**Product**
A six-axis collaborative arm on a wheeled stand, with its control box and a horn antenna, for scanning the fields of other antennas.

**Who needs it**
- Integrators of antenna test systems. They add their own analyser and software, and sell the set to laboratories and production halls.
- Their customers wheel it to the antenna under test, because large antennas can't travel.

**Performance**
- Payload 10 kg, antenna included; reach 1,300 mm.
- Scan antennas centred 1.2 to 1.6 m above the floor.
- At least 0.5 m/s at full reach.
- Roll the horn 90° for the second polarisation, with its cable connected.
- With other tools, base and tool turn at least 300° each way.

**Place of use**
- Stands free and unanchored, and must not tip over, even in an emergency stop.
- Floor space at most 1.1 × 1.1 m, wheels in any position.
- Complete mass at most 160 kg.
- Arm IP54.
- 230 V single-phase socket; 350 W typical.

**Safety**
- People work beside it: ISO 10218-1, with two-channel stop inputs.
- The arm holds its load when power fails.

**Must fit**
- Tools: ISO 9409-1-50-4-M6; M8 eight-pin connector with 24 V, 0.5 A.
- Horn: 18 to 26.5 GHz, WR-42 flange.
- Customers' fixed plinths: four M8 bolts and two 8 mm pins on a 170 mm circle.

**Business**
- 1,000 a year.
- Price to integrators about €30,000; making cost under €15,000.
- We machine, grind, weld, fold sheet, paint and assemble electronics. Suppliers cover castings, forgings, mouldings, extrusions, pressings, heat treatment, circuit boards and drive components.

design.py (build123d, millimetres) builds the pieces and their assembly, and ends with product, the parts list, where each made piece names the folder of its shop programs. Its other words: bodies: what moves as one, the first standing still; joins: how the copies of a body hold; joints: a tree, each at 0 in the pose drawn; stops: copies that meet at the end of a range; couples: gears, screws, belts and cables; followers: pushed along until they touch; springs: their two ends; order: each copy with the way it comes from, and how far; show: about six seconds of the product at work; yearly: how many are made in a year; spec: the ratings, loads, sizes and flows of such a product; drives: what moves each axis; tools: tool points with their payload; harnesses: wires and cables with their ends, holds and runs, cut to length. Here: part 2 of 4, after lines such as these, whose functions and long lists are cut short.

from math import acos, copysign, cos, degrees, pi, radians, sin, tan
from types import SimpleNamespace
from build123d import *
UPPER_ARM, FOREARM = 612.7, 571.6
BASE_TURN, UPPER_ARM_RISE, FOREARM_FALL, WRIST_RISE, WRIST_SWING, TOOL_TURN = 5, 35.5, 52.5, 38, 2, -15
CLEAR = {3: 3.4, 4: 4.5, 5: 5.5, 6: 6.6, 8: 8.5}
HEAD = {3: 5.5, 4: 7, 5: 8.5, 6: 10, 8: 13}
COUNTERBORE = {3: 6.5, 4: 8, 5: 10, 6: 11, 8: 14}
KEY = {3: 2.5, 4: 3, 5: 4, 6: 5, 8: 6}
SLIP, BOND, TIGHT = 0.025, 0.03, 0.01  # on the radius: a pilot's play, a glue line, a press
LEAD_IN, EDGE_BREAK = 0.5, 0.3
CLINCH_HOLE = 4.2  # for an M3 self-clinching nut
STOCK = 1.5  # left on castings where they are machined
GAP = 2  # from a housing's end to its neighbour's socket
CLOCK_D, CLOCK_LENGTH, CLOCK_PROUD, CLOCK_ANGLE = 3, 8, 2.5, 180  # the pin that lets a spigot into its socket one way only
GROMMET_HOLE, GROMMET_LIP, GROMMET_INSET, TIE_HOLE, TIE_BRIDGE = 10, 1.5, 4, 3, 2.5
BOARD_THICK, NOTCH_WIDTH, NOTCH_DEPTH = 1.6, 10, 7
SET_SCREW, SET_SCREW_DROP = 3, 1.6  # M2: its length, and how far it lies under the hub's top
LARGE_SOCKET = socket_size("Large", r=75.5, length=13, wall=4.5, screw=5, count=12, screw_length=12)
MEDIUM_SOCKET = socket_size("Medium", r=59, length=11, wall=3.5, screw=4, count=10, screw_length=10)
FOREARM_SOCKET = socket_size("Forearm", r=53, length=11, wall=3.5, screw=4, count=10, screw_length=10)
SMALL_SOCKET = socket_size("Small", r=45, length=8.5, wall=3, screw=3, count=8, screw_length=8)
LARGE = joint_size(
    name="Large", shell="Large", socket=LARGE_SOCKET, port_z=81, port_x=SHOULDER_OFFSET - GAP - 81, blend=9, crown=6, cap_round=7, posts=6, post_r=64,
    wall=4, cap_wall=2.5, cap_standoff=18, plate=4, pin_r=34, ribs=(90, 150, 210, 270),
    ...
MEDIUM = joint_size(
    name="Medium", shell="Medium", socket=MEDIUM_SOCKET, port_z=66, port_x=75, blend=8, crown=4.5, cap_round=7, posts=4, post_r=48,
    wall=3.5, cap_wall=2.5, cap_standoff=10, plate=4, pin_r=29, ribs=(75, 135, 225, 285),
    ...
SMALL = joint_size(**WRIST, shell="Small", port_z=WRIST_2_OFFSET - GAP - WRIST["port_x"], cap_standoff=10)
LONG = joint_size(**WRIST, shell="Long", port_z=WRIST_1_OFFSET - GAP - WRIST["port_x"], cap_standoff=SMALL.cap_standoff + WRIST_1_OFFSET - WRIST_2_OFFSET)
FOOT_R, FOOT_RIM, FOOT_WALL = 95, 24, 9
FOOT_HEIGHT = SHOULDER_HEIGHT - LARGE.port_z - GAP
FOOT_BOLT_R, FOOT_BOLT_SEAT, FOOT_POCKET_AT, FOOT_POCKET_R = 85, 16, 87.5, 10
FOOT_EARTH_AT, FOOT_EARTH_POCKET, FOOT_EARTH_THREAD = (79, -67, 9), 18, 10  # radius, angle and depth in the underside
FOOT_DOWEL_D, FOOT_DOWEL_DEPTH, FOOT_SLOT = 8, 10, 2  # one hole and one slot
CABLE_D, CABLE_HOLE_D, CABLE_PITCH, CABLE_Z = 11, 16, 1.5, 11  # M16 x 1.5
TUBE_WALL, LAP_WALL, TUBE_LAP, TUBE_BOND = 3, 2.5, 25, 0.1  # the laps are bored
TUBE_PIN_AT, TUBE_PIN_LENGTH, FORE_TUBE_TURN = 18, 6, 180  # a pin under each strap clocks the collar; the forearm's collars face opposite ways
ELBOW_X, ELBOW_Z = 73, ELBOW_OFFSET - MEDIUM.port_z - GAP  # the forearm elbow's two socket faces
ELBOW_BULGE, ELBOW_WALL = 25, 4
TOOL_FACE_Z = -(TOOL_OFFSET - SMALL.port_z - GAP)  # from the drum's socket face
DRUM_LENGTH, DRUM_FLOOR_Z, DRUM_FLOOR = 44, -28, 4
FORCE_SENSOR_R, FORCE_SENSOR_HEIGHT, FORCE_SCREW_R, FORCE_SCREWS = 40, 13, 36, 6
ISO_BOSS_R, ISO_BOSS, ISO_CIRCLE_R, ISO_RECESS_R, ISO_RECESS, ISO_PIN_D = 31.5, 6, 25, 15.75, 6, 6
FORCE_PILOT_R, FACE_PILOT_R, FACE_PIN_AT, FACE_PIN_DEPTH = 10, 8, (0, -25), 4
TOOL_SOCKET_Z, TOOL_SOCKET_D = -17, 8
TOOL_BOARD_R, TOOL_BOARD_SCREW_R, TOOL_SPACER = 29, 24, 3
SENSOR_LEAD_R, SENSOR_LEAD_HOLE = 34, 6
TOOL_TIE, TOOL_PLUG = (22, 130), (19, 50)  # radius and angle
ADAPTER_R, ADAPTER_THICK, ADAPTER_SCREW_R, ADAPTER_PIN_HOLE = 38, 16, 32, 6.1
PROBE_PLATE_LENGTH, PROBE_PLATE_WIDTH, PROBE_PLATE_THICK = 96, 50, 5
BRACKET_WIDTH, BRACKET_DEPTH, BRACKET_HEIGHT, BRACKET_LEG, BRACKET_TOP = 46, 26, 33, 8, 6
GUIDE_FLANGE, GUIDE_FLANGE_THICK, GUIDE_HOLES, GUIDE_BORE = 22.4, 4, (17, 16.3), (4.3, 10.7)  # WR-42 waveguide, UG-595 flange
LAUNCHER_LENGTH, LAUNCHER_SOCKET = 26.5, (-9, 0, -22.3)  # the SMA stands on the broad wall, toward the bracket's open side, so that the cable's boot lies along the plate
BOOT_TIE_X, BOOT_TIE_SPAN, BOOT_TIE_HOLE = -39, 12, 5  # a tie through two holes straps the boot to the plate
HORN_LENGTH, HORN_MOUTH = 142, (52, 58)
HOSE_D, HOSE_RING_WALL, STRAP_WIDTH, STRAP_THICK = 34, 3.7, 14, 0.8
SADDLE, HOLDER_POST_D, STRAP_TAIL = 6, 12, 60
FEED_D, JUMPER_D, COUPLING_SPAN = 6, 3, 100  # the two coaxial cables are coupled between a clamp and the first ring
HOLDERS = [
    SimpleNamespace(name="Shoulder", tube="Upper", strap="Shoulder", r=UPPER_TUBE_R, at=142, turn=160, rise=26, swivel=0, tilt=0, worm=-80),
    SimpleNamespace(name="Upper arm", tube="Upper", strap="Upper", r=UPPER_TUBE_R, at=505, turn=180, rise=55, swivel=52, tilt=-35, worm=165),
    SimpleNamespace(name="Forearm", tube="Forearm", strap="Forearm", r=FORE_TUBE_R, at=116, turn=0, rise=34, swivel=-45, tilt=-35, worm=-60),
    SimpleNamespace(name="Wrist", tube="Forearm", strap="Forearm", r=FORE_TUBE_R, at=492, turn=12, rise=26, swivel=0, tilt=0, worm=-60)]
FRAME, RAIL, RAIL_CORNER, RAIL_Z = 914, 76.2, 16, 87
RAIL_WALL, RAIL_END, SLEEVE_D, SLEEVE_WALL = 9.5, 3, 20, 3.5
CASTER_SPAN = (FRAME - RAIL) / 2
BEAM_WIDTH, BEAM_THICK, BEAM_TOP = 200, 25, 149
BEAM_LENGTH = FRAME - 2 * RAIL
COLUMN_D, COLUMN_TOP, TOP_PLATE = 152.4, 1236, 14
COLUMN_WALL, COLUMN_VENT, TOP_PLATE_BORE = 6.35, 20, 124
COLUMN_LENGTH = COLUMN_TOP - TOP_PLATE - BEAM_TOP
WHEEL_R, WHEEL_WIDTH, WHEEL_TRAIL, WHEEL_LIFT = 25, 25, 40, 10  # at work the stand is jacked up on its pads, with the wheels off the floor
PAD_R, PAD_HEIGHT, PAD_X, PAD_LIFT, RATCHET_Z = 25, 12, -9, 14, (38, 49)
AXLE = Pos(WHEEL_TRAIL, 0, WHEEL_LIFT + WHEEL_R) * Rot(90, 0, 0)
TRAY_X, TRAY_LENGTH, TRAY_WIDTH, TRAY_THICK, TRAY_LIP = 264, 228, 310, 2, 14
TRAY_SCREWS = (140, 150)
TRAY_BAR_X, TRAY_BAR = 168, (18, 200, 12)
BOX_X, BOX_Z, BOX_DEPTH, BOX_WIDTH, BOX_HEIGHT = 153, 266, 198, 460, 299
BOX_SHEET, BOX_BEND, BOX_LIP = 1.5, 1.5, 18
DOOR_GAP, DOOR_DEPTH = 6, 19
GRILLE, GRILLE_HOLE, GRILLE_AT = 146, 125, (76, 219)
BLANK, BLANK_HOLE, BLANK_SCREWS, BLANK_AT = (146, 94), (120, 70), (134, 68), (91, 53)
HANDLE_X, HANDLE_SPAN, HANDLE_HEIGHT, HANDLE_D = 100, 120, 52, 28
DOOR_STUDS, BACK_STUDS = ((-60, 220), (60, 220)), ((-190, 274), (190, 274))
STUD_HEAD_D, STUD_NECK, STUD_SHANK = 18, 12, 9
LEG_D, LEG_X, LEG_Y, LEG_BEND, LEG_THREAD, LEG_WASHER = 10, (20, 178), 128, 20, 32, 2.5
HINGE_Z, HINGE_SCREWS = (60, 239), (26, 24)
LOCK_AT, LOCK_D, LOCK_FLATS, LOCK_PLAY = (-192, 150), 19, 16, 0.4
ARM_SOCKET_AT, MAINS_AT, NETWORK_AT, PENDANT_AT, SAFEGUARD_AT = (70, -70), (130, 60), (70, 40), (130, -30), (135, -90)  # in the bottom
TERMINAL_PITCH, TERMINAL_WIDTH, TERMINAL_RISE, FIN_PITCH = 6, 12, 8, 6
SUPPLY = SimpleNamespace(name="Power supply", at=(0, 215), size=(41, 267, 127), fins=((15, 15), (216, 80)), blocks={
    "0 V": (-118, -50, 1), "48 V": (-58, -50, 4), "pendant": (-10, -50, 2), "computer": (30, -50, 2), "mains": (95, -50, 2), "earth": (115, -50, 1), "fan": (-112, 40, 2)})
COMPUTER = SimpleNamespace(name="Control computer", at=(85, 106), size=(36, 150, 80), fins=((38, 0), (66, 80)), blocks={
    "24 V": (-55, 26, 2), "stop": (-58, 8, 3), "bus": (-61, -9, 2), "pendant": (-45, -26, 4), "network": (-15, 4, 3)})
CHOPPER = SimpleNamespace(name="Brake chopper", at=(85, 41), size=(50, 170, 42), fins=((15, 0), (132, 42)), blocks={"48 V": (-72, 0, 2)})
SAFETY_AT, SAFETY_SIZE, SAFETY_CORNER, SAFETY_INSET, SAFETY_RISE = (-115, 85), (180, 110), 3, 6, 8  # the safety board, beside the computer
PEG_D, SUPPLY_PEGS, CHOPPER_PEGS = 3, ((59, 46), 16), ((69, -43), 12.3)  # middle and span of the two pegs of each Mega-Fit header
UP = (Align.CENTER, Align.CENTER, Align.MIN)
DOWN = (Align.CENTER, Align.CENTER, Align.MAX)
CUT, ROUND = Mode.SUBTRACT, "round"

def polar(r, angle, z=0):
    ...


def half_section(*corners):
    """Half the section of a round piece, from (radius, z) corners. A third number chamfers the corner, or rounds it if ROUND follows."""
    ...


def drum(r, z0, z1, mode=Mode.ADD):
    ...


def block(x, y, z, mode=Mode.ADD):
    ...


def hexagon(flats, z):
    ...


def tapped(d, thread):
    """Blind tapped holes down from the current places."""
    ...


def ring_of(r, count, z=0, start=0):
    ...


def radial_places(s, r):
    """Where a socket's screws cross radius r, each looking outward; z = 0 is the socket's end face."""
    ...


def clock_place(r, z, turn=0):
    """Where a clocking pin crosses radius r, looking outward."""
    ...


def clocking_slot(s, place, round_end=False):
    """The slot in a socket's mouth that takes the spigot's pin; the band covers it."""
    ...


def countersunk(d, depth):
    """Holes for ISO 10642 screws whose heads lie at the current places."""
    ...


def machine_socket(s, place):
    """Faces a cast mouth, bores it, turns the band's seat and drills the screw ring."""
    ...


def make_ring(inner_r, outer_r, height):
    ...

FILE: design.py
# ================================================================ foot, tubes, elbow and tool flange
def make_foot():
    s = LARGE_SOCKET
    neck = FOOT_HEIGHT - s.seat
    with BuildPart() as foot:
        revolve(half_section(
            (s.bore_r + 4, 0, 1), (FOOT_R, 0, 1), (FOOT_R, FOOT_RIM - 4), (s.r, neck - 2), (s.r, neck), (s.seat_r, neck), (s.seat_r, FOOT_HEIGHT),
            (s.bore_r, FOOT_HEIGHT, LEAD_IN), (s.bore_r, neck - 2), (s.r - FOOT_WALL, neck - 2), (s.r - FOOT_WALL, neck - 12), (s.bore_r + 4, FOOT_RIM - 4)))
        with BuildSketch(Plane.XY.offset(FOOT_RIM)):  # round-cornered pockets, which the cone cuts off as triangles
            with PolarLocations(FOOT_POCKET_AT, 4, 45), Locations(Rot(0, 0, -45) * Pos(-FOOT_POCKET_R, -FOOT_POCKET_R)):
                RectangleRounded(5 * FOOT_POCKET_R, 5 * FOOT_POCKET_R, FOOT_POCKET_R, align=Align.MIN)
        extrude(amount=neck - FOOT_RIM, mode=CUT)
        with Locations(Pos(polar(*FOOT_EARTH_AT)) * Rot(180, 0, 0)):
            drum(FOOT_EARTH_POCKET / 2, 0, FOOT_RIM, CUT)
            tapped(4, FOOT_EARTH_THREAD)
        with PolarLocations(FOOT_BOLT_R, 4, 45):
            drum(COUNTERBORE[8] / 2, FOOT_BOLT_SEAT, FOOT_RIM, CUT)
            drum(CLEAR[8] / 2, 0, FOOT_RIM, CUT)
        with BuildSketch():
            with Locations((FOOT_BOLT_R, 0)):
                Circle(FOOT_DOWEL_D / 2)
            with Locations((-FOOT_BOLT_R, 0)):
                SlotCenterToCenter(FOOT_SLOT, FOOT_DOWEL_D + 2 * SLIP)
        extrude(amount=FOOT_DOWEL_DEPTH, mode=CUT)
        with Locations(Pos(0, 0, CABLE_Z) * Rot(90, 0, 0)):
            drum(CABLE_HOLE_D / 2, 0, FOOT_R, CUT)
        with Locations(*[Pos(0, 0, FOOT_HEIGHT) * spot for spot in radial_places(s, s.head_r)]):
            countersunk(s.screw, s.wall + 1)
        clocking_slot(s, Pos(0, 0, FOOT_HEIGHT))
    return foot.part


def collar_bore_r(s):
    return s.bore_r - (s.screw_length - s.wall + 1.5)


def make_collar(s, tube_r, flare):
    """A tube's end piece: a spigot for the socket, a flare, and a sleeve that is bonded and pinned into the tube."""
    sleeve_r, top = tube_r - LAP_WALL - TUBE_BOND, flare + TUBE_LAP
    waist = (tube_r + 0.3 * (s.r - tube_r), (GAP + 3 + flare) / 2)
    with BuildPart() as collar:
        revolve(half_section(
            (collar_bore_r(s), -s.length, LEAD_IN), (s.bore_r - SLIP, -s.length, LEAD_IN), (s.bore_r - SLIP, 0), (s.seat_r, 0), (s.seat_r, GAP), (s.r, GAP, EDGE_BREAK),
            (s.r, GAP + 3), waist, (tube_r, flare), (sleeve_r, flare), (sleeve_r, top, LEAD_IN), (sleeve_r - 3, top, LEAD_IN),
            (sleeve_r - 3, flare - 6), (collar_bore_r(s), -1)))
        with Locations(*radial_places(s, s.bore_r)):
            drum(s.screw / 2, collar_bore_r(s) - s.bore_r - 1, 0, CUT)
        with Locations(clock_place(s.bore_r, -s.length / 2), clock_place(sleeve_r, flare + TUBE_PIN_AT)):
            drum(CLOCK_D / 2, collar_bore_r(s) - s.bore_r - 1, 0, CUT)
    return collar.part


def tube_pins(r, length, turn):
    return clock_place(r, TUBE_PIN_AT), clock_place(r, length - TUBE_PIN_AT, turn)


def make_arm_tube(r, length, turn=0):
    lap_r, bore_r, lap = r - LAP_WALL, r - TUBE_WALL, TUBE_LAP + 1
    with BuildPart() as tube:
        revolve(half_section((lap_r, 0, LEAD_IN), (r, 0), (r, length), (lap_r, length, LEAD_IN), (lap_r, length - lap), (bore_r, length - lap), (bore_r, lap), (lap_r, lap)))
        with Locations(*tube_pins(r, length, turn)):
            drum(CLOCK_D / 2, -TUBE_WALL, 1, CUT)
    return tube.part


ELBOW_MOUTHS = ((MEDIUM_SOCKET, Pos(0, 0, ELBOW_Z)), (FOREARM_SOCKET, Pos(ELBOW_X, 0, 0) * Rot(0, 90, 0)))


def elbow_body(wall, past):
    """A full, ball-backed quarter bend between the two mouths, and a straight end on each."""
    start_r, end_r = MEDIUM_SOCKET.r - 0.5, FOREARM_SOCKET.r - 0.5
    pivot = Vector(ELBOW_X - FOREARM_SOCKET.length - 1, 0, ELBOW_Z - MEDIUM_SOCKET.length - 1)
    with BuildPart() as body:
        for angle in range(0, 91, 10):
            share = sin(radians(angle)) ** 2
            half_width = start_r + (end_r - start_r) * share
            throat = (pivot.X - start_r) * (1 - share) + (pivot.Z - end_r) * share
            half_length = half_width + 0.1 + ELBOW_BULGE / 2 * sin(radians(2 * angle)) ** 2
            outward = Vector(-cos(radians(angle)), 0, -sin(radians(angle)))
            with BuildSketch(Plane(pivot + outward * (throat + half_length), x_dir=-outward, z_dir=(outward.Z, 0, -outward.X))):
                with BuildLine():
                    for start in range(0, 360, 90):
                        add(Edge.make_ellipse(half_length - wall, half_width - wall, start_angle=start, end_angle=start + 90))
                make_face()
        loft()
        for s, place in ELBOW_MOUTHS:
            with Locations(place):
                drum(s.bore_r - STOCK if wall else s.r, -s.length - 2, past)
    return body.part


def make_forearm_elbow():
    with BuildPart() as elbow:
        add(elbow_body(0, STOCK))
        add(elbow_body(ELBOW_WALL, 5), mode=CUT)
        for s, place in ELBOW_MOUTHS:
            machine_socket(s, place)
            clocking_slot(s, place)
    return elbow.part


def make_tool_drum():
    s, underside = SMALL_SOCKET, DRUM_FLOOR_Z - DRUM_FLOOR
    with BuildPart() as body:
        revolve(half_section(
            (0, DRUM_FLOOR_Z), (0, underside), (FORCE_SENSOR_R + 1, underside), (FORCE_SENSOR_R + 1, -DRUM_LENGTH, LEAD_IN), (s.r, -DRUM_LENGTH, LEAD_IN),
            (s.r, -s.seat), (s.seat_r, -s.seat), (s.seat_r, 0), (s.bore_r, 0, LEAD_IN), (s.bore_r, DRUM_FLOOR_Z)))
        drum(FORCE_PILOT_R, underside, DRUM_FLOOR_Z, CUT)  # takes the force sensor's pilot
        with Locations(*ring_of(FORCE_SCREW_R, FORCE_SCREWS, start=30)):
            drum(CLEAR[4] / 2, underside, DRUM_FLOOR_Z, CUT)
        with Locations(*ring_of(TOOL_BOARD_SCREW_R, 2, start=90)):
            drum(1.5, underside, DRUM_FLOOR_Z, CUT)
        with Locations((-SENSOR_LEAD_R, 0)):
            drum(SENSOR_LEAD_HOLE / 2, underside, DRUM_FLOOR_Z, CUT)
        with Locations(Pos(0, 0, TOOL_SOCKET_Z) * Rot(0, 90, 0)):
            drum(TOOL_SOCKET_D / 2, 0, s.r, CUT)  # M8 x 0.5 for the tool connector
        with Locations(*radial_places(s, s.head_r)):
            countersunk(s.screw, s.wall + 1)
        clocking_slot(s, Pos())
    return body.part


FACE_THICK = DRUM_FLOOR_Z - DRUM_FLOOR - FORCE_SENSOR_HEIGHT - TOOL_FACE_Z


def make_tool_face():
    """z = 0 is the face that tools bear on."""
    with BuildPart() as face:
        revolve(half_section((FACE_PILOT_R, -FACE_THICK, LEAD_IN), (SMALL.r, -FACE_THICK, EDGE_BREAK), (SMALL.r, -ISO_BOSS, 1), (ISO_BOSS_R - TIGHT, -ISO_BOSS),
                             (ISO_BOSS_R - TIGHT, 0, LEAD_IN), (ISO_RECESS_R, 0, LEAD_IN), (ISO_RECESS_R, -ISO_RECESS), (FACE_PILOT_R, -ISO_RECESS)))
        with PolarLocations(ISO_CIRCLE_R, 4, 45):
            drum(3, -FACE_THICK, 0, CUT)
        with Locations((0, ISO_CIRCLE_R)):
            drum(ISO_PIN_D / 2, -FACE_THICK, 0, CUT)
        with Locations(FACE_PIN_AT):  # takes the force sensor's pin
            drum(CLOCK_D / 2, -FACE_THICK, FACE_PIN_DEPTH - FACE_THICK, CUT)
        with Locations(*ring_of(FORCE_SCREW_R, FORCE_SCREWS, -ISO_BOSS)):
            countersunk(3, FACE_THICK)
    return face.part


def make_tool_board():
    with BuildPart() as board:
        with BuildSketch():
            Circle(TOOL_BOARD_R)
            with Locations(*ring_of(TOOL_BOARD_SCREW_R, 2, start=90)):
                Circle(1.6, mode=CUT)
            with PolarLocations(TOOL_TIE[0], 1, TOOL_TIE[1]), GridLocations(0, TIE_HOLE + TIE_BRIDGE, 1, 2):
                Circle(TIE_HOLE / 2, mode=CUT)
        extrude(amount=BOARD_THICK)
    return board.part


def make_force_sensor():
    with BuildPart() as sensor:
        drum(FORCE_SENSOR_R, -FORCE_SENSOR_HEIGHT, 0)
        drum(FORCE_PILOT_R - SLIP, 0, 2)
        drum(FACE_PILOT_R - SLIP, -FORCE_SENSOR_HEIGHT - FACE_THICK + ISO_RECESS, 0)
        with Locations(FACE_PIN_AT):
            drum(CLOCK_D / 2 - SLIP, -FORCE_SENSOR_HEIGHT - CLOCK_PROUD, 0)
        with Locations(*ring_of(FORCE_SCREW_R, FORCE_SCREWS, start=30)):
            drum(2, -8, 0, CUT)
        with Locations(*ring_of(FORCE_SCREW_R, FORCE_SCREWS, -FORCE_SENSOR_HEIGHT)):
            drum(1.5, 0, 7, CUT)
    return sensor.part


def make_tool_socket():
    with BuildPart() as socket:
        drum(TOOL_SOCKET_D / 2, -6, 8)
        extrude(hexagon(10, 0), amount=2.5)
        with Locations(*ring_of(2.1, 7), Pos()):
            drum(0.4, 3, 8, CUT)
    return socket.part


# ================================================================ antenna and hose holders
def make_tool_adapter():
    with BuildPart() as adapter:
        revolve(half_section((0, -4), (ISO_RECESS_R - SLIP, -4, LEAD_IN), (ISO_RECESS_R - SLIP, 0), (ADAPTER_R, 0, 1), (ADAPTER_R, ADAPTER_THICK, 1), (0, ADAPTER_THICK)))
        with PolarLocations(ISO_CIRCLE_R, 4, 45):
            drum(CLEAR[6] / 2, 0, ADAPTER_THICK, CUT)
            drum(COUNTERBORE[6] / 2, ADAPTER_THICK / 2, ADAPTER_THICK, CUT)
        with Locations((0, ISO_CIRCLE_R)):
            drum(ADAPTER_PIN_HOLE / 2, 0, ADAPTER_THICK, CUT)
        with PolarLocations(ADAPTER_SCREW_R, 2):
            drum(2.5, 0, ADAPTER_THICK, CUT)
    return adapter.part


BRACKET_FEET = ring_of((BRACKET_WIDTH - BRACKET_LEG) / 2, 2, start=90)
PROBE_PLATE_SCREWS = ring_of(ADAPTER_SCREW_R, 2, PROBE_PLATE_THICK)  # flush, as the cable's boot lies over one


def make_probe_plate():
    with BuildPart() as plate:
        with BuildSketch():
            RectangleRounded(PROBE_PLATE_LENGTH, PROBE_PLATE_WIDTH, 6)
            with Locations((BOOT_TIE_X, 0)), GridLocations(0, BOOT_TIE_SPAN, 1, 2):
                Circle(BOOT_TIE_HOLE / 2, mode=CUT)
        extrude(amount=PROBE_PLATE_THICK)
        with Locations(*[foot * Rot(180, 0, 0) for foot in BRACKET_FEET]):
            countersunk(4, PROBE_PLATE_THICK)
        with Locations(*PROBE_PLATE_SCREWS):
            countersunk(5, PROBE_PLATE_THICK)
    return plate.part


def make_probe_bracket():
    """A bridge: the coaxial launcher hangs under it, the horn stands on it, and the waveguide runs through it."""
    span = BRACKET_WIDTH / 2 - BRACKET_LEG
    with BuildPart() as bracket:
        Box(BRACKET_DEPTH, BRACKET_WIDTH, BRACKET_HEIGHT, align=UP)
        block((-BRACKET_DEPTH, BRACKET_DEPTH), (-span, span), (0, BRACKET_HEIGHT - BRACKET_TOP), CUT)
        with BuildSketch(Plane.XY.offset(BRACKET_HEIGHT)):
            RectangleRounded(*GUIDE_BORE, 1.1)  # round corners
            with GridLocations(*GUIDE_HOLES, 2, 2):
                Circle(CLEAR[3] / 2)
        extrude(amount=-BRACKET_TOP, mode=CUT)
        with Locations(*[foot * Rot(180, 0, 0) for foot in BRACKET_FEET]):
            tapped(4, 9)
    return bracket.part


def make_launcher():
    with BuildPart() as launcher:
        Box(GUIDE_FLANGE, GUIDE_FLANGE, GUIDE_FLANGE_THICK, align=DOWN)
        Box(GUIDE_BORE[0] + 4, GUIDE_BORE[1] + 3, LAUNCHER_LENGTH, align=DOWN)
        with Locations(Pos(LAUNCHER_SOCKET) * Rot(0, 90, 0)):
            drum(3.1, 0, 6)  # SMA
        Box(*GUIDE_BORE, LAUNCHER_LENGTH - 1.2, align=DOWN, mode=CUT)
        with GridLocations(*GUIDE_HOLES, 2, 2):
            drum(CLEAR[3] / 2, -GUIDE_FLANGE_THICK, 0, CUT)
    return launcher.part


def make_horn():
    throat = 12
    with BuildPart() as horn:
        Box(GUIDE_FLANGE, GUIDE_FLANGE, GUIDE_FLANGE_THICK, align=UP)
        for wall, mode in ((1.2, Mode.ADD), (0, CUT)):
            for z, (long, short) in ((0, GUIDE_BORE), (throat, GUIDE_BORE), (HORN_LENGTH, HORN_MOUTH)):
                with BuildSketch(Plane.XY.offset(z)):
                    Rectangle(long + 2 * wall, short + 2 * wall)
            loft(ruled=True, mode=mode)
        with GridLocations(*GUIDE_HOLES, 2, 2):
            drum(1.5, 0, GUIDE_FLANGE_THICK, CUT)
    return horn.part


def strap_band(tube_r):
    """The strap's course: round the tube, and over the bridge in the holder's saddle."""
    lift = 12
    hump_r, angle = tube_r - 8, degrees(acos(8 / lift))
    with BuildSketch() as band:
        for more, mode in ((STRAP_THICK, Mode.ADD), (0, CUT)):
            on_tube, on_hump = polar(tube_r + more, angle), Vector(lift, 0) + polar(hump_r + more, angle)
            with BuildLine():
                RadiusArc((-tube_r - more, 0), on_tube, tube_r + more)
                Line(on_tube, on_hump)
                RadiusArc(on_hump, (lift + hump_r + more, 0), hump_r + more)
                mirror(about=Plane.XZ)
            make_face(mode=mode)
    return band.sketch


def hose_ring(holder):
    return Pos(holder.r + holder.rise, 0, COUPLING_SPAN * (holder is HOLDERS[0])) * Rot(holder.swivel, 0, 0) * Rot(0, holder.tilt, 0)


FEED_CLAMP = Pos(HOLDERS[0].r + HOLDERS[0].rise, 0)


def make_hose_holder(holder):
    """A saddle on the tube, and on its post a ring round the hose, set at an angle; z is the tube's axis."""
    with BuildPart() as body:
        block((holder.r - SADDLE, holder.r + SADDLE), (-16, 16), (-10, 10))
        with Locations(hose_ring(holder)):
            drum(HOSE_D / 2 + HOSE_RING_WALL, -8, 8)
        with BuildSketch(Plane(hose_ring(holder))):
            RectangleRounded(14, HOSE_D + 18, 2)
        extrude(amount=8, both=True)
        if holder.tilt:
            for place in (Pos(holder.r + SADDLE - 1, 0), hose_ring(holder) * Pos(-HOSE_D / 2 - 1, 0)):
                with BuildSketch(Plane(place * Rot(0, 90, 0))):
                    Circle(HOLDER_POST_D / 2)
            loft()
        if holder is HOLDERS[0]:
            block((holder.r + 1, holder.r + SADDLE + 1), (-8, 8), (0, COUPLING_SPAN + 8))
            with Locations(FEED_CLAMP):
                block((SADDLE - holder.rise, 0), (-FEED_D, FEED_D), (-8, 8))
                drum(FEED_D, -8, 8)
                drum(FEED_D / 2, -8, 8, CUT)
        with Locations(hose_ring(holder)):
            drum(HOSE_D / 2, -12, 12, CUT)
        Cylinder(holder.r, 20, mode=CUT)
        extrude(strap_band(holder.r), amount=STRAP_WIDTH / 2, both=True, mode=CUT)
    return body.part


def make_strap(holder, tail=0):
    """tail: the spare end of the band, which is twisted aside along the tube."""
    with BuildPart() as strap:
        extrude(strap_band(holder.r), amount=STRAP_WIDTH / 2, both=True)
        with PolarLocations(holder.r, 16, holder.worm - 90, 80):  # the slots that the worm runs in
            Box(4, 1.5, STRAP_WIDTH / 2, mode=CUT)
        worm = Rot(0, 0, holder.worm) * Pos(holder.r + 3.8, 0)
        with Locations(worm * Rot(90, 0, 0)):
            drum(3.5, -9, 9)
        if tail:
            with Locations(worm * Rot(0, 12, 0) * Rot(0, 0, 60)):
                Box(STRAP_THICK, STRAP_WIDTH / 2, tail, align=UP)
    return strap.part


# ================================================================ stand
RAIL_LENGTH = FRAME - 2 * RAIL_END


def make_rail():
    with BuildPart() as rail:
        with BuildSketch(Plane.XZ):
            RectangleRounded(RAIL, RAIL, RAIL_CORNER)
            RectangleRounded(RAIL - 2 * RAIL_WALL, RAIL - 2 * RAIL_WALL, RAIL_CORNER - RAIL_WALL, mode=CUT)
        extrude(amount=RAIL_LENGTH / 2, both=True)
        with Locations((0, -CASTER_SPAN), (0, CASTER_SPAN)):
            Hole(SLEEVE_D / 2)
    return rail.part


def make_rail_sleeve():
    """Welded through the rail, so that the castor's nut doesn't crush it."""
    return make_ring(SLEEVE_D / 2 - SLEEVE_WALL, SLEEVE_D / 2, RAIL)


def make_rail_end():
    with BuildPart() as plate:
        with BuildSketch():
            RectangleRounded(RAIL, RAIL, RAIL_CORNER)
        extrude(amount=RAIL_END)
    return plate.part


def make_beam():
    with BuildPart() as beam:
        Box(BEAM_LENGTH, BEAM_WIDTH, BEAM_THICK, align=DOWN)
        Hole(COLUMN_VENT / 2)
        with Locations((TRAY_X, 0)), GridLocations(*TRAY_SCREWS, 2, 2):
            tapped(6, 12)
    return beam.part


def make_column():
    return make_ring(COLUMN_D / 2 - COLUMN_WALL, COLUMN_D / 2, COLUMN_LENGTH)


def make_top_plate():
    with BuildPart() as plate:
        revolve(half_section((TOP_PLATE_BORE / 2, -TOP_PLATE), (FOOT_R, -TOP_PLATE, 1), (FOOT_R, 0, 1), (TOP_PLATE_BORE / 2, 0)))
        with PolarLocations(FOOT_BOLT_R, 4, 45):
            Hole(4)
        with PolarLocations(FOOT_BOLT_R, 2):
            Hole(FOOT_DOWEL_D / 2)
    return plate.part


def fold(place, length, height, thick, radius):
    """A flange bent up at a sheet's edge: place lies on the underside where the bend starts, with x outward and z up."""
    with BuildSketch(Plane(place * Rot(90, 0, 0))) as section:
        Circle(radius + thick, align=(Align.CENTER, Align.MIN))
        with Locations((0, radius + thick)):
            Circle(radius, mode=CUT)
        Rectangle(radius + thick, radius + thick, align=Align.MIN, mode=Mode.INTERSECT)
        with Locations((radius, radius + thick)):
            Rectangle(thick, height - radius - thick, align=Align.MIN)
    extrude(section.sketch, amount=length / 2, both=True)


LEG_CLIPS = [(BOX_X + x, side * LEG_Y) for side in (-1, 1) for x in (LEG_X[0] + LEG_BEND + 8, LEG_X[1] - LEG_BEND - 8)]
CLIP_REACH = 13
CLIP_SCREWS = [(x, y + side * CLIP_REACH) for x, y in LEG_CLIPS for side in (-1, 1)]


def make_tray():
    flat = TRAY_WIDTH - 4 * TRAY_THICK
    with BuildPart() as tray:
        Box(TRAY_LENGTH, flat, TRAY_THICK, align=UP)
        for turn in (90, -90):
            fold(Rot(0, 0, turn) * Pos(flat / 2, 0, TRAY_THICK) * Rot(180, 0, 0), TRAY_LENGTH, TRAY_LIP, TRAY_THICK, TRAY_THICK)
        with GridLocations(*TRAY_SCREWS, 2, 2):
            Hole(CLEAR[6] / 2)
        with Locations(*[(x - TRAY_X, y) for x, y in CLIP_SCREWS]):
            Hole(CLEAR[4] / 2)
    return tray.part


def make_tray_bar():
    with BuildPart() as bar:
        Box(*TRAY_BAR, align=UP)
    return bar.part


STEM_TOP = RAIL_Z + RAIL + 15


def make_caster_stem():
    with BuildPart() as stem:
        revolve(half_section((0, 67), (14, 67), (14, 70), (10, 70), (10, 79), (29, 79), (29, RAIL_Z, 2), (6, RAIL_Z), (6, STEM_TOP, 1), (0, STEM_TOP)))
    return stem.part


def make_caster_frame():
    """A levelling caster's cast body: the wheel trails along x, and the pad's housing lies opposite."""
    with BuildPart() as frame:
        revolve(half_section((0, 66), (34, 66, 2), (34, 79, 5, ROUND), (0, 79)))
        with BuildSketch(Plane.XZ) as cheek:
            Polygon((8, 22), (WHEEL_TRAIL + 17, 22), (WHEEL_TRAIL + 23, 48), (WHEEL_TRAIL + 4, 76), (8, 76), align=None)
            fillet(cheek.vertices().sort_by(Axis.X)[2:], 10)
        extrude(amount=24, both=True)
        with Locations((PAD_X, 0)):
            drum(PAD_R + 6, PAD_HEIGHT + 4, RATCHET_Z[0])
            drum(PAD_R + 1, 0, PAD_HEIGHT + PAD_LIFT, CUT)
            drum(23, RATCHET_Z[0], 66, CUT)
            drum(6.05, 0, 66, CUT)
        with Locations(AXLE):
            Cylinder(6.5, 54)  # the axle's heads
            Cylinder(WHEEL_R + 2, WHEEL_WIDTH + 0.4, mode=CUT)
            Cylinder(4, 52)
        drum(14.1, 66, 70.05, CUT)
        drum(10.05, 66, 79, CUT)
    return frame.part


def make_caster_wheel():
    with BuildPart() as wheel:
        revolve(half_section((4.05, -WHEEL_WIDTH / 2), (WHEEL_R, -WHEEL_WIDTH / 2, 3, ROUND), (WHEEL_R, WHEEL_WIDTH / 2, 3, ROUND), (4.05, WHEEL_WIDTH / 2)))
    return wheel.part


def make_caster_pad():
    collar = RATCHET_Z[1]
    with BuildPart() as pad:
        revolve(half_section((0, 0), (PAD_R, 0, 2), (PAD_R, PAD_HEIGHT, 2), (6, PAD_HEIGHT), (6, collar), (9, collar), (9, collar + 2), (0, collar + 2)))
    return pad.part


def make_caster_ratchet():
    with BuildPart() as ratchet:
        drum(21, *RATCHET_Z)
        block((-40, -18), (-9, 9), (RATCHET_Z[0] + 3, RATCHET_Z[1]))
        with PolarLocations(22, 12, 15):
            drum(2.5, *RATCHET_Z, CUT)
        drum(6.05, *RATCHET_Z, CUT)
    return ratchet.part


# ================================================================ control box
BOX_TURN = BOX_SHEET + BOX_BEND  # outer radius of its bends
DOOR_X = BOX_DEPTH + DOOR_GAP + DOOR_DEPTH
HINGE_AXIS = (BOX_DEPTH + DOOR_GAP / 2, BOX_WIDTH / 2 + 2)
ON_BACK = Plane(origin=(0, 0, 0), x_dir=(0, 1, 0), z_dir=(1, 0, 0))
ON_DOOR = ON_BACK.offset(DOOR_X)
ROUND_SOCKETS = {"Arm socket": ARM_SOCKET_AT, "Network socket": NETWORK_AT, "Pendant socket": PENDANT_AT, "Safeguard socket": SAFEGUARD_AT}
BOX_UNITS = (SUPPLY, COMPUTER, CHOPPER)
INLET_HOLE, INLET_SCREWS = (28, 48), 40  # IEC 60320 C14 with switch and fuse

EARTH_AT, DOOR_EARTH_AT = {"inlet": (130, 165), "supply": (85, 175), "door": (160, 195), "arm": (110, -150), "0 V": (85, -190)}, (180, 120)  # a clinched M4 stud for each wire
LUG_THICK = 0.8
LUG_Z = BOX_SHEET + LUG_THICK + 3.2  # each earth lug lies between two nuts


def unit_screws(at, size):
    return [(at[0] + side * (size[1] / 2 - 15), at[1] + side * (size[2] / 2 - 15)) for side in (-1, 1)]


def hinge_screws(side):
    return [(HINGE_AXIS[0] + side * HINGE_SCREWS[0] / 2, z + way * HINGE_SCREWS[1] / 2) for z in HINGE_Z for way in (-1, 1)]


BLANK_SCREW_SPOTS = [(BLANK_AT[0] + i * BLANK_SCREWS[0] / 2, BLANK_AT[1] + k * (BLANK_SCREWS[1] / 2 + 7 * (i == 0))) for i in (-1, 0, 1) for k in (-1, 1)]
UNIT_SCREW_SPOTS = [spot for unit in BOX_UNITS for spot in unit_screws(unit.at, unit.size)]
SAFETY_SCREWS = [(i * (SAFETY_SIZE[0] / 2 - SAFETY_INSET), k * (SAFETY_SIZE[1] / 2 - SAFETY_INSET)) for i in (-1, 0, 1) for k in (-1, 1)]
SAFETY_SPOTS = [(SAFETY_AT[0] + y, SAFETY_AT[1] + z) for y, z in SAFETY_SCREWS]
INLET_SCREW_SPOTS = [(MAINS_AT[0] + side * INLET_SCREWS / 2, MAINS_AT[1]) for side in (-1, 1)]
BACK_HOLES = [*[(at, CLEAR[5]) for at in BACK_STUDS], *[(at, CLEAR[4]) for at in UNIT_SCREW_SPOTS], *[(at, CLINCH_HOLE) for at in SAFETY_SPOTS]]
TOP_HOLES = [((HANDLE_X, side * HANDLE_SPAN / 2), CLEAR[6]) for side in (-1, 1)]
BOTTOM_HOLES = [*[((x, side * LEG_Y), LEG_D + 1) for x in LEG_X for side in (-1, 1)], *[(at, 20.5) for at in ROUND_SOCKETS.values()],
                *[(at, 4) for at in EARTH_AT.values()], *[(at, CLINCH_HOLE) for at in INLET_SCREW_SPOTS]]
DOOR_HOLES = [*[(at, CLEAR[5]) for at in DOOR_STUDS], (DOOR_EARTH_AT, 4)]


def make_box_shell():
    """Top, back and bottom in one, with a lip along each front edge."""
    with BuildPart() as shell:
        with BuildSketch(Plane.XZ):
            with Locations((BOX_DEPTH / 2, BOX_HEIGHT / 2)):
                RectangleRounded(BOX_DEPTH, BOX_HEIGHT, BOX_TURN)
                RectangleRounded(BOX_DEPTH - 2 * BOX_SHEET, BOX_HEIGHT - 2 * BOX_SHEET, BOX_BEND, mode=CUT)
            with Locations((BOX_DEPTH, BOX_HEIGHT / 2)):
                Rectangle(10, BOX_HEIGHT - 2 * BOX_LIP, mode=CUT)
        extrude(amount=BOX_WIDTH / 2 - BOX_SHEET, both=True)
        for plane, holes in ((ON_BACK, BACK_HOLES), (Plane.XY.offset(BOX_HEIGHT - BOX_SHEET), TOP_HOLES), (Plane.XY, BOTTOM_HOLES)):
            with BuildSketch(plane):
                for at, d in holes:
                    with Locations(at):
                        Circle(d / 2)
            extrude(amount=BOX_SHEET, mode=CUT)
        with Locations(MAINS_AT):
            Box(*INLET_HOLE, BOX_SHEET, align=UP, mode=CUT)
    return shell.part


SIDE_FLANGE = BOX_HEIGHT - 2 * BOX_LIP - 4


def side_outline(side):
    """A side panel's flat face, up to the bend of its front flange; side is -1 near and 1 far."""
    with BuildSketch() as outline:
        RectangleRounded(BOX_DEPTH, BOX_HEIGHT, BOX_TURN, align=Align.MIN)
        with Locations((BOX_DEPTH, BOX_HEIGHT / 2)):
            Rectangle(2 * BOX_TURN, SIDE_FLANGE, mode=CUT)
            with GridLocations(0, SIDE_FLANGE + 2, 1, 2):
                SlotOverall(2 * BOX_TURN + 5, 2, mode=CUT)  # bend reliefs
        with Locations(GRILLE_AT):
            Rectangle(GRILLE_HOLE, GRILLE_HOLE, mode=CUT)
        if side < 0:
            with Locations(BLANK_AT):
                RectangleRounded(*BLANK_HOLE, 3, mode=CUT)
            with Locations(*BLANK_SCREW_SPOTS):
                Circle(CLEAR[4] / 2, mode=CUT)
        else:
            with Locations(*hinge_screws(-1)):
                Circle(CLINCH_HOLE / 2, mode=CUT)
    return outline.sketch


def make_box_side(side):
    plane = Plane.XZ.offset(-side * (BOX_WIDTH - BOX_SHEET) / 2)
    with BuildPart() as panel:
        extrude(plane * side_outline(side), amount=BOX_SHEET / 2, both=True)
        edge = Plane((BOX_DEPTH - BOX_TURN, side * BOX_WIDTH / 2, BOX_HEIGHT / 2), x_dir=(1, 0, 0), z_dir=(0, -side, 0))
        fold(edge.location, SIDE_FLANGE, BOX_LIP, BOX_SHEET, BOX_BEND)
    return panel.part


def make_blanking_plate():
    with BuildPart() as plate:
        with BuildSketch():
            with Locations(BLANK_AT):
                RectangleRounded(*BLANK, 5)
            with Locations(*BLANK_SCREW_SPOTS):
                Circle(CLEAR[4] / 2, mode=CUT)
        extrude(amount=BOX_SHEET)
    return plate.part


DOOR_FLAT = (BOX_WIDTH - 2 * BOX_TURN, BOX_HEIGHT - 2 * BOX_TURN)


def lock_outline(play=0):
    """The usual double D of a 19 mm cam lock."""
    with BuildSketch() as outline:
        Circle((LOCK_D + play) / 2)
        Rectangle(LOCK_FLATS + play, 2 * LOCK_D, mode=Mode.INTERSECT)
    return outline.sketch


def make_door():
    outside = Plane((DOOR_X, 0, BOX_HEIGHT / 2), x_dir=(0, -1, 0), z_dir=(-1, 0, 0))
    with BuildPart() as door:
        with Locations(outside.location):
            Box(*DOOR_FLAT, BOX_SHEET, align=UP)
        for k in range(4):
            fold(outside * Rot(0, 0, 90 * k) * Pos(DOOR_FLAT[k % 2] / 2, 0), DOOR_FLAT[1 - k % 2], DOOR_DEPTH, BOX_SHEET, BOX_BEND)
        for at, d in DOOR_HOLES:
            with Locations(ON_DOOR * Pos(at)):
                drum(d / 2, -BOX_SHEET, 0, CUT)
        extrude(ON_DOOR * Pos(LOCK_AT) * lock_outline(LOCK_PLAY), amount=-BOX_SHEET, mode=CUT)
        with Locations(*[Pos(x, BOX_WIDTH / 2, z) * Rot(90, 0, 0) for x, z in hinge_screws(1)]):
            drum(CLINCH_HOLE / 2, 0, BOX_SHEET, CUT)
    return door.part


def make_hanging_stud():
    with BuildPart() as stud:
        revolve(half_section((0, -STUD_SHANK), (2.5, -STUD_SHANK, LEAD_IN), (2.5, 0), (5, 0), (5, STUD_NECK), (STUD_HEAD_D / 2, STUD_NECK),
                             (STUD_HEAD_D / 2, STUD_NECK + 4, 1), (0, STUD_NECK + 4)))
    return stud.part


LEG_Z = BEAM_TOP + TRAY_THICK + LEG_D / 2 - BOX_Z
LEG_TOP = 15


def make_box_leg():
    with BuildPart() as leg:
        with BuildLine(Plane.XZ):
            FilletPolyline((LEG_X[0], LEG_TOP), (LEG_X[0], LEG_Z), (LEG_X[1], LEG_Z), (LEG_X[1], LEG_TOP), radius=LEG_BEND)
        with BuildSketch(Plane.XY.offset(LEG_TOP)), Locations((LEG_X[0], 0)):
            Circle(LEG_D / 2)
        sweep()
    return leg.part


def make_leg_clip():
    """z = 0 is the tray; the leg runs along x."""
    r = LEG_D / 2
    with BuildPart() as clip:
        with BuildSketch(Plane.YZ):
            SlotCenterToCenter(LEG_D, LEG_D + 2, rotation=90)
            Rectangle(2 * CLIP_REACH + 12, 1, align=(Align.CENTER, Align.MIN))
            SlotCenterToCenter(LEG_D, LEG_D, rotation=90, mode=CUT)
            Rectangle(4 * r, 4 * r, align=(Align.CENTER, Align.MAX), mode=CUT)
        extrude(amount=6, both=True)
        with Locations((0, -CLIP_REACH), (0, CLIP_REACH)):
            Hole(CLEAR[4] / 2)
    return clip.part


def make_grille(fan):
    """Snap-in louvred filter, with or without its fan; z = 0 is the panel's outer face."""
    half = GRILLE_HOLE / 2 - 0.1
    with BuildPart() as grille:
        with BuildSketch():
            RectangleRounded(GRILLE, GRILLE, 4)
        extrude(amount=7, taper=15)
        block((-half, half), (-half, half), (-14, 0))
        block((1.5 - half, half - 1.5), (1.5 - half, half - 1.5), (-12, -1), CUT)
        block((-56, 56), (-58, 58), (-1, 7), CUT)
        with BuildSketch(Plane.YZ), Locations((0, 3)), GridLocations(11.6, 0, 10, 1):
            Rectangle(9, 1.5, rotation=-40)
        extrude(amount=57, both=True)
        with BuildSketch(Plane.XZ):  # barbs
            Polygon((half, -BOX_SHEET), (half, -6), (half + 0.6, -BOX_SHEET), align=None)
            mirror(about=Plane.YZ)
        extrude(amount=10, both=True)
        if fan:
            block((-60, 60), (-60, 60), (-39, -14))
        drum(56, -39, -12, CUT)
        if fan:
            drum(22, -39, -16)
            with PolarLocations(0, 7):
                block((20, 57), (-2, 2), (-39, -36))
    return grille.part


def make_handle():
    rise = HANDLE_HEIGHT - 9
    with BuildPart() as handle:
        with BuildLine(Plane.YZ):
            FilletPolyline((-HANDLE_SPAN / 2, 0), (-HANDLE_SPAN / 2, rise), (HANDLE_SPAN / 2, rise), (HANDLE_SPAN / 2, 0), radius=22)
        with BuildSketch(), Locations((0, -HANDLE_SPAN / 2)):
            Ellipse(HANDLE_D / 2, 9)
        sweep()
        with GridLocations(0, HANDLE_SPAN, 1, 2):
            drum(3, 0, 14, CUT)
    return handle.part


def make_hinge_leaf(side):
    """side -1 lies on the box and has the pin, side 1 on the door; z is the pin's axis."""
    with BuildPart() as leaf:
        block(sorted((0, side * (HINGE_SCREWS[0] / 2 + 5))), (-2, -0.01), (-20, 20))
        drum(2, -20, 20)
        if side < 0:
            block((-2.2, 2.2), (-3, 3), (-7.05, 7.05), CUT)
            drum(1.2, -20, 20)
        else:
            with Locations((0, 0, -20), (0, 0, 7)):
                block((-2.2, 2.2), (-3, 3), (0, 13), CUT)
            drum(1.25, -20, 20, CUT)
        with Locations(*[Pos(side * HINGE_SCREWS[0] / 2, -0.1, way * HINGE_SCREWS[1] / 2) * Rot(-90, 0, 0) for way in (-1, 1)]):
            countersunk(3, 2)
    return leaf.part


def make_door_seal():
    """Drawn at its free height; the shut door squeezes it by a tenth."""
    squeeze = 2.8
    with BuildPart() as seal:
        with BuildSketch(ON_BACK.offset(BOX_DEPTH - squeeze / 2)), Locations((0, BOX_HEIGHT / 2)):
            RectangleRounded(BOX_WIDTH - 10, BOX_HEIGHT - 8, 10)
            RectangleRounded(BOX_WIDTH - 30, BOX_HEIGHT - 28, 3, mode=CUT)
        extrude(amount=DOOR_GAP + DOOR_DEPTH - BOX_SHEET + squeeze)
    return seal.part


LOCK_REACH = DOOR_GAP + DOOR_DEPTH + BOX_SHEET


def make_lock_body():
    with BuildPart() as body:
        extrude(Pos(0, 0, 4) * lock_outline(), amount=0.05 - LOCK_REACH - 4)
        drum(13, -BOX_SHEET - 3, -BOX_SHEET)
        drum(5.05, -LOCK_REACH, 4, CUT)
        drum(7.05, 0, 4, CUT)
    return body.part


def make_lock_cam():
    with BuildPart() as cam:
        drum(5, -LOCK_REACH, 0)
        drum(7, 0, 4)
        block((-1, 1), (-7, 7), (2, 4), CUT)
        with BuildSketch(Plane.YZ.offset(8)), Locations((0, -LOCK_REACH)):  # the tongue's ramps draw the door onto its seal
            Polygon((-10, -4), (10, -4), (10, -3.2), (3, 0), (-3, 0), (-10, -3.2), align=None)
        extrude(amount=-36)
    return cam.part


def make_box_unit(unit):
    """A bought supply, computer or chopper: a finned case with screw terminals on its front and two M4 threads in its back."""
    (depth, width, height), (fins_at, fins) = unit.size, unit.fins
    front = depth - TERMINAL_RISE
    with BuildPart() as case:
        Box(width, height, front, align=UP)
        chamfer(case.edges().filter_by(Axis.Z), 1.5)
        with Locations((*fins_at, front)), GridLocations(FIN_PITCH, 0, fins[0] // FIN_PITCH, 1):
            Box(FIN_PITCH - 2, fins[1], front / 3, align=DOWN, mode=CUT)
        for y, z, poles in unit.blocks.values():
            with Locations((y, z, front)):
                Box(poles * TERMINAL_PITCH + 2, TERMINAL_WIDTH, TERMINAL_RISE, align=UP)
        with Locations(*unit_screws((0, 0), unit.size)):
            drum(2, 0, 8, CUT)
    return case.part


def make_safety_board(pegs=True):
    with BuildPart() as board:
        with BuildSketch():
            RectangleRounded(*SAFETY_SIZE, SAFETY_CORNER)
            with Locations(*SAFETY_SCREWS):
                Circle(1.6, mode=CUT)
            for at, span in (SUPPLY_PEGS, CHOPPER_PEGS) * pegs:
                with Locations(at), GridLocations(span, 0, 2, 1):
                    Circle(PEG_D / 2, mode=CUT)
        extrude(amount=BOARD_THICK)
    return board.part


def make_panel_socket():
    """A round bulkhead socket with an M20 x 1.5 tail; z = 0 is the panel's outer face."""
    with BuildPart() as socket:
        drum(10, -10, 0)
        extrude(hexagon(25, 0), amount=4)
        drum(11.5, 4, 14)
    return socket.part


def make_bridging_plug():
    """Closes both channels of the safeguard and the outside stop while nothing is connected to them; z = 0 is the socket's mouth."""
    with BuildPart() as body:
        revolve(half_section((0, 0), (11.5, 0), (11.5, -8, LEAD_IN), (13.5, -8, LEAD_IN), (13.5, 6, 1), (11, 6), (11, 20, 3, ROUND), (0, 20)))
    return body.part


def make_mains_inlet():
    with BuildPart() as inlet:
        with BuildSketch():
            RectangleRounded(INLET_SCREWS + 9, INLET_HOLE[1] + 10, 6)
            with GridLocations(INLET_SCREWS, 0, 2, 1):
                Circle(CLEAR[3] / 2, mode=CUT)
        extrude(amount=3)
        Box(INLET_HOLE[0] - 0.4, INLET_HOLE[1] - 0.4, 22, align=DOWN)
    return inlet.part


# ================================================================ standard parts
def make_cap_screw(d, length):
    with BuildPart() as screw:
        revolve(half_section((0, -length), (d / 2, -length, min(0.12 * d, 0.6)), (d / 2, 0), (HEAD[d] / 2, 0), (HEAD[d] / 2, d, 0.1 * d), (0, d)))
        extrude(hexagon(KEY[d], d), amount=-0.55 * d, mode=CUT)
    return screw.part


def make_countersunk_screw(d, length):
    with BuildPart() as screw:
        revolve(half_section((0, -length), (d / 2, -length, 0.1 * d), (d / 2, -0.62 * d), (1.12 * d, 0), (0, 0)))
        extrude(hexagon(0.62 * d, 0), amount=-0.44 * d, mode=CUT)
    return screw.part


def make_button_screw(d, length):
    with BuildPart() as screw:
        with BuildSketch(Plane.XZ):
            with BuildLine():
                Polyline((0.38 * d, 0.55 * d), (0, 0.55 * d), (0, -length), (0.38 * d, -length), (d / 2, 0.12 * d - length), (d / 2, 0), (0.95 * d, 0), (0.95 * d, 0.08 * d))
                RadiusArc((0.38 * d, 0.55 * d), (0.95 * d, 0.08 * d), d)
            make_face()
        revolve()
        extrude(hexagon(0.62 * d, 0.55 * d), amount=-0.35 * d, mode=CUT)
    return screw.part


def make_nut(d, flats, height):
    with BuildPart() as nut:
        extrude(hexagon(flats, 0), amount=height)
        revolve(half_section((d / 2, 0), (0.6 * flats, 0, 0.11 * flats), (0.6 * flats, height, 0.11 * flats), (d / 2, height)), mode=Mode.INTERSECT)
    return nut.part


def make_dome_nut():
    with BuildPart() as nut:
        add(make_nut(12, 18, 9.6))
        revolve(half_section((0, 9.6), (8.55, 9.6), (8.55, 24, 8.3, ROUND), (0, 24)))
        drum(6, 0, 14.4, CUT)
    return nut.part


def make_standoff(length):
    with BuildPart() as standoff:
        extrude(hexagon(5, 0), amount=length)
        drum(1.5, -6, 0)
        drum(1.5, length - 7, length, CUT)
    return standoff.part


def make_cable_bush():
    with BuildPart() as bush:
        extrude(hexagon(18, 0), amount=3)
        revolve(half_section((0, -20), (CABLE_HOLE_D / 2, -20, LEAD_IN), (CABLE_HOLE_D / 2, 0), (0, 0)))
        Hole(CABLE_D / 2)
    return bush.part


def make_set_screw():
    with BuildPart() as screw:
        revolve(half_section((0, -SET_SCREW), (1, -SET_SCREW, 0.25), (1, 0), (0, 0)))
        extrude(hexagon(0.9, 0), amount=-1.2, mode=CUT)
    return screw.part


def make_clinch_nut():
    with BuildPart() as nut:
        revolve(half_section((1.5, -0.9), (CLINCH_HOLE / 2, -0.9), (CLINCH_HOLE / 2, 0), (3.15, 0), (3.15, 1.5), (1.5, 1.5)))
    return nut.part


def make_earth_stud():
    with BuildPart() as stud:
        revolve(half_section((0, 0), (2, 0), (2, 12, LEAD_IN), (0, 12)))
    return stud.part


def make_dowel(d, length):
    with BuildPart() as dowel:
        revolve(half_section((0, 0), (d / 2, 0, min(0.1 * d, LEAD_IN)), (d / 2, length, min(0.1 * d, LEAD_IN)), (0, length)))
    return dowel.part


# ================================================================ where every copy lies, and the order of assembly
FOOT = Pos(0, 0, COLUMN_TOP)
FOOT_SOCKET = FOOT * Pos(0, 0, FOOT_HEIGHT)
BASE = FOOT_SOCKET * Pos(0, 0, GAP) * Rot(0, 0, 90 + BASE_TURN)
SHOULDER = BASE * LARGE.port * Pos(0, 0, GAP) * Rot(0, 0, 90 + UPPER_ARM_RISE)
ELBOW = SHOULDER * Pos(UPPER_ARM, 0, LARGE.port_z - MEDIUM.port_z) * Rot(0, 0, 180)
ELBOW_BEND = UPPER_ARM_RISE + FOREARM_FALL
FORE = ELBOW * Pos(0, 0, -GAP - ELBOW_Z) * Rot(0, 0, 180 - ELBOW_BEND)
WRIST_1 = FORE * Pos(FOREARM, 0, LONG.port_z) * Rot(0, 180, 0)
WRIST_2 = WRIST_1 * Pos(0, 0, -GAP) * Rot(0, 0, 180 - FOREARM_FALL - WRIST_RISE) * SMALL.port.inverse()
WRIST_3 = WRIST_2 * Pos(0, 0, -GAP) * Rot(0, 0, 90 + WRIST_SWING) * SMALL.port.inverse()
DRUM = WRIST_3 * Pos(0, 0, -GAP) * Rot(0, 0, 180 + TOOL_TURN)
TOOL = DRUM * Pos(0, 0, TOOL_FACE_Z) * Rot(0, 180, 0)
HORN = TOOL * Pos(0, 0, ADAPTER_THICK + PROBE_PLATE_THICK + BRACKET_HEIGHT)
LAUNCHER = HORN * Pos(0, 0, -BRACKET_TOP)
BOX = Pos(BOX_X, 0, BOX_Z)
WORLD, FLIP = Pos(), Rot(180, 0, 0)
DOOR_EARTH = BOX * ON_DOOR.location * Pos(DOOR_EARTH_AT) * FLIP
FOOT_EARTH = FOOT * Pos(polar(*FOOT_EARTH_AT)) * Rot(0, 0, FOOT_EARTH_AT[1]) * FLIP

PLACES, BODIES = {}, {"stand": []}
JOINS, JOINTS, STOPS, COUPLES, FOLLOWERS, SPRINGS, DRIVES = [], [], [], [], [], [], []


def point(place, *at):
    return [round(v, 4) for v in (place * Pos(*at)).position]


def heading(place, *way):
    return [round(v, 7) for v in (place * Pos(*way or (0, 0, 1))).position - place.position]


def lay(piece, place, body):
    """Adds a copy of a piece to a body, and gives its name."""
    PLACES.setdefault(piece, []).append(place)
    name = f"{piece}-{len(PLACES[piece])}"
    BODIES.setdefault(body, []).append(name)
    return name


def put(names, place, travel):
    """A step of assembly: the copies come in along the z axis of place, from its positive side."""
    return {"put": [names] if isinstance(names, str) else names, "from": heading(place), "travel": travel}


def fit(piece, places, body, travel):
    return put([lay(piece, place, body) for place in places], places[0], travel)


def group(name, first, steps, place, travel):
    return [{"group": name, "steps": [{"put": [first]}, *steps]}, put("@" + name, place, travel)]


def moving(name, kind, on, moves, place, **more):
    JOINTS.append({"name": name, "type": kind, "on": on, "moves": moves, "at": point(place), "axis": heading(place), **more})


def close_socket(s, place, body):
    """The ring of screws through a socket, and the band that is stretched over them."""
    screws = [fit(f"Countersunk screw M{s.screw}x{s.screw_length}", [place * spot], body, s.screw_length + 5) for spot in radial_places(s, s.head_r)]
    return [*screws, {"put": [lay(f"{s.name} band", place * Pos(0, 0, -s.seat), body)], "in_place": "opened"}]  # the band is endless: it waits on the neighbour and is stretched into place


def clocking_pin(s, socket, spigot, body):
    step = fit(f"Dowel {CLOCK_D}x{CLOCK_LENGTH}", [socket * clock_place(s.bore_r + CLOCK_PROUD - CLOCK_LENGTH, -s.length / 2)], body, 15)
    JOINS.append([*step["put"], spigot, "press"])
    return step
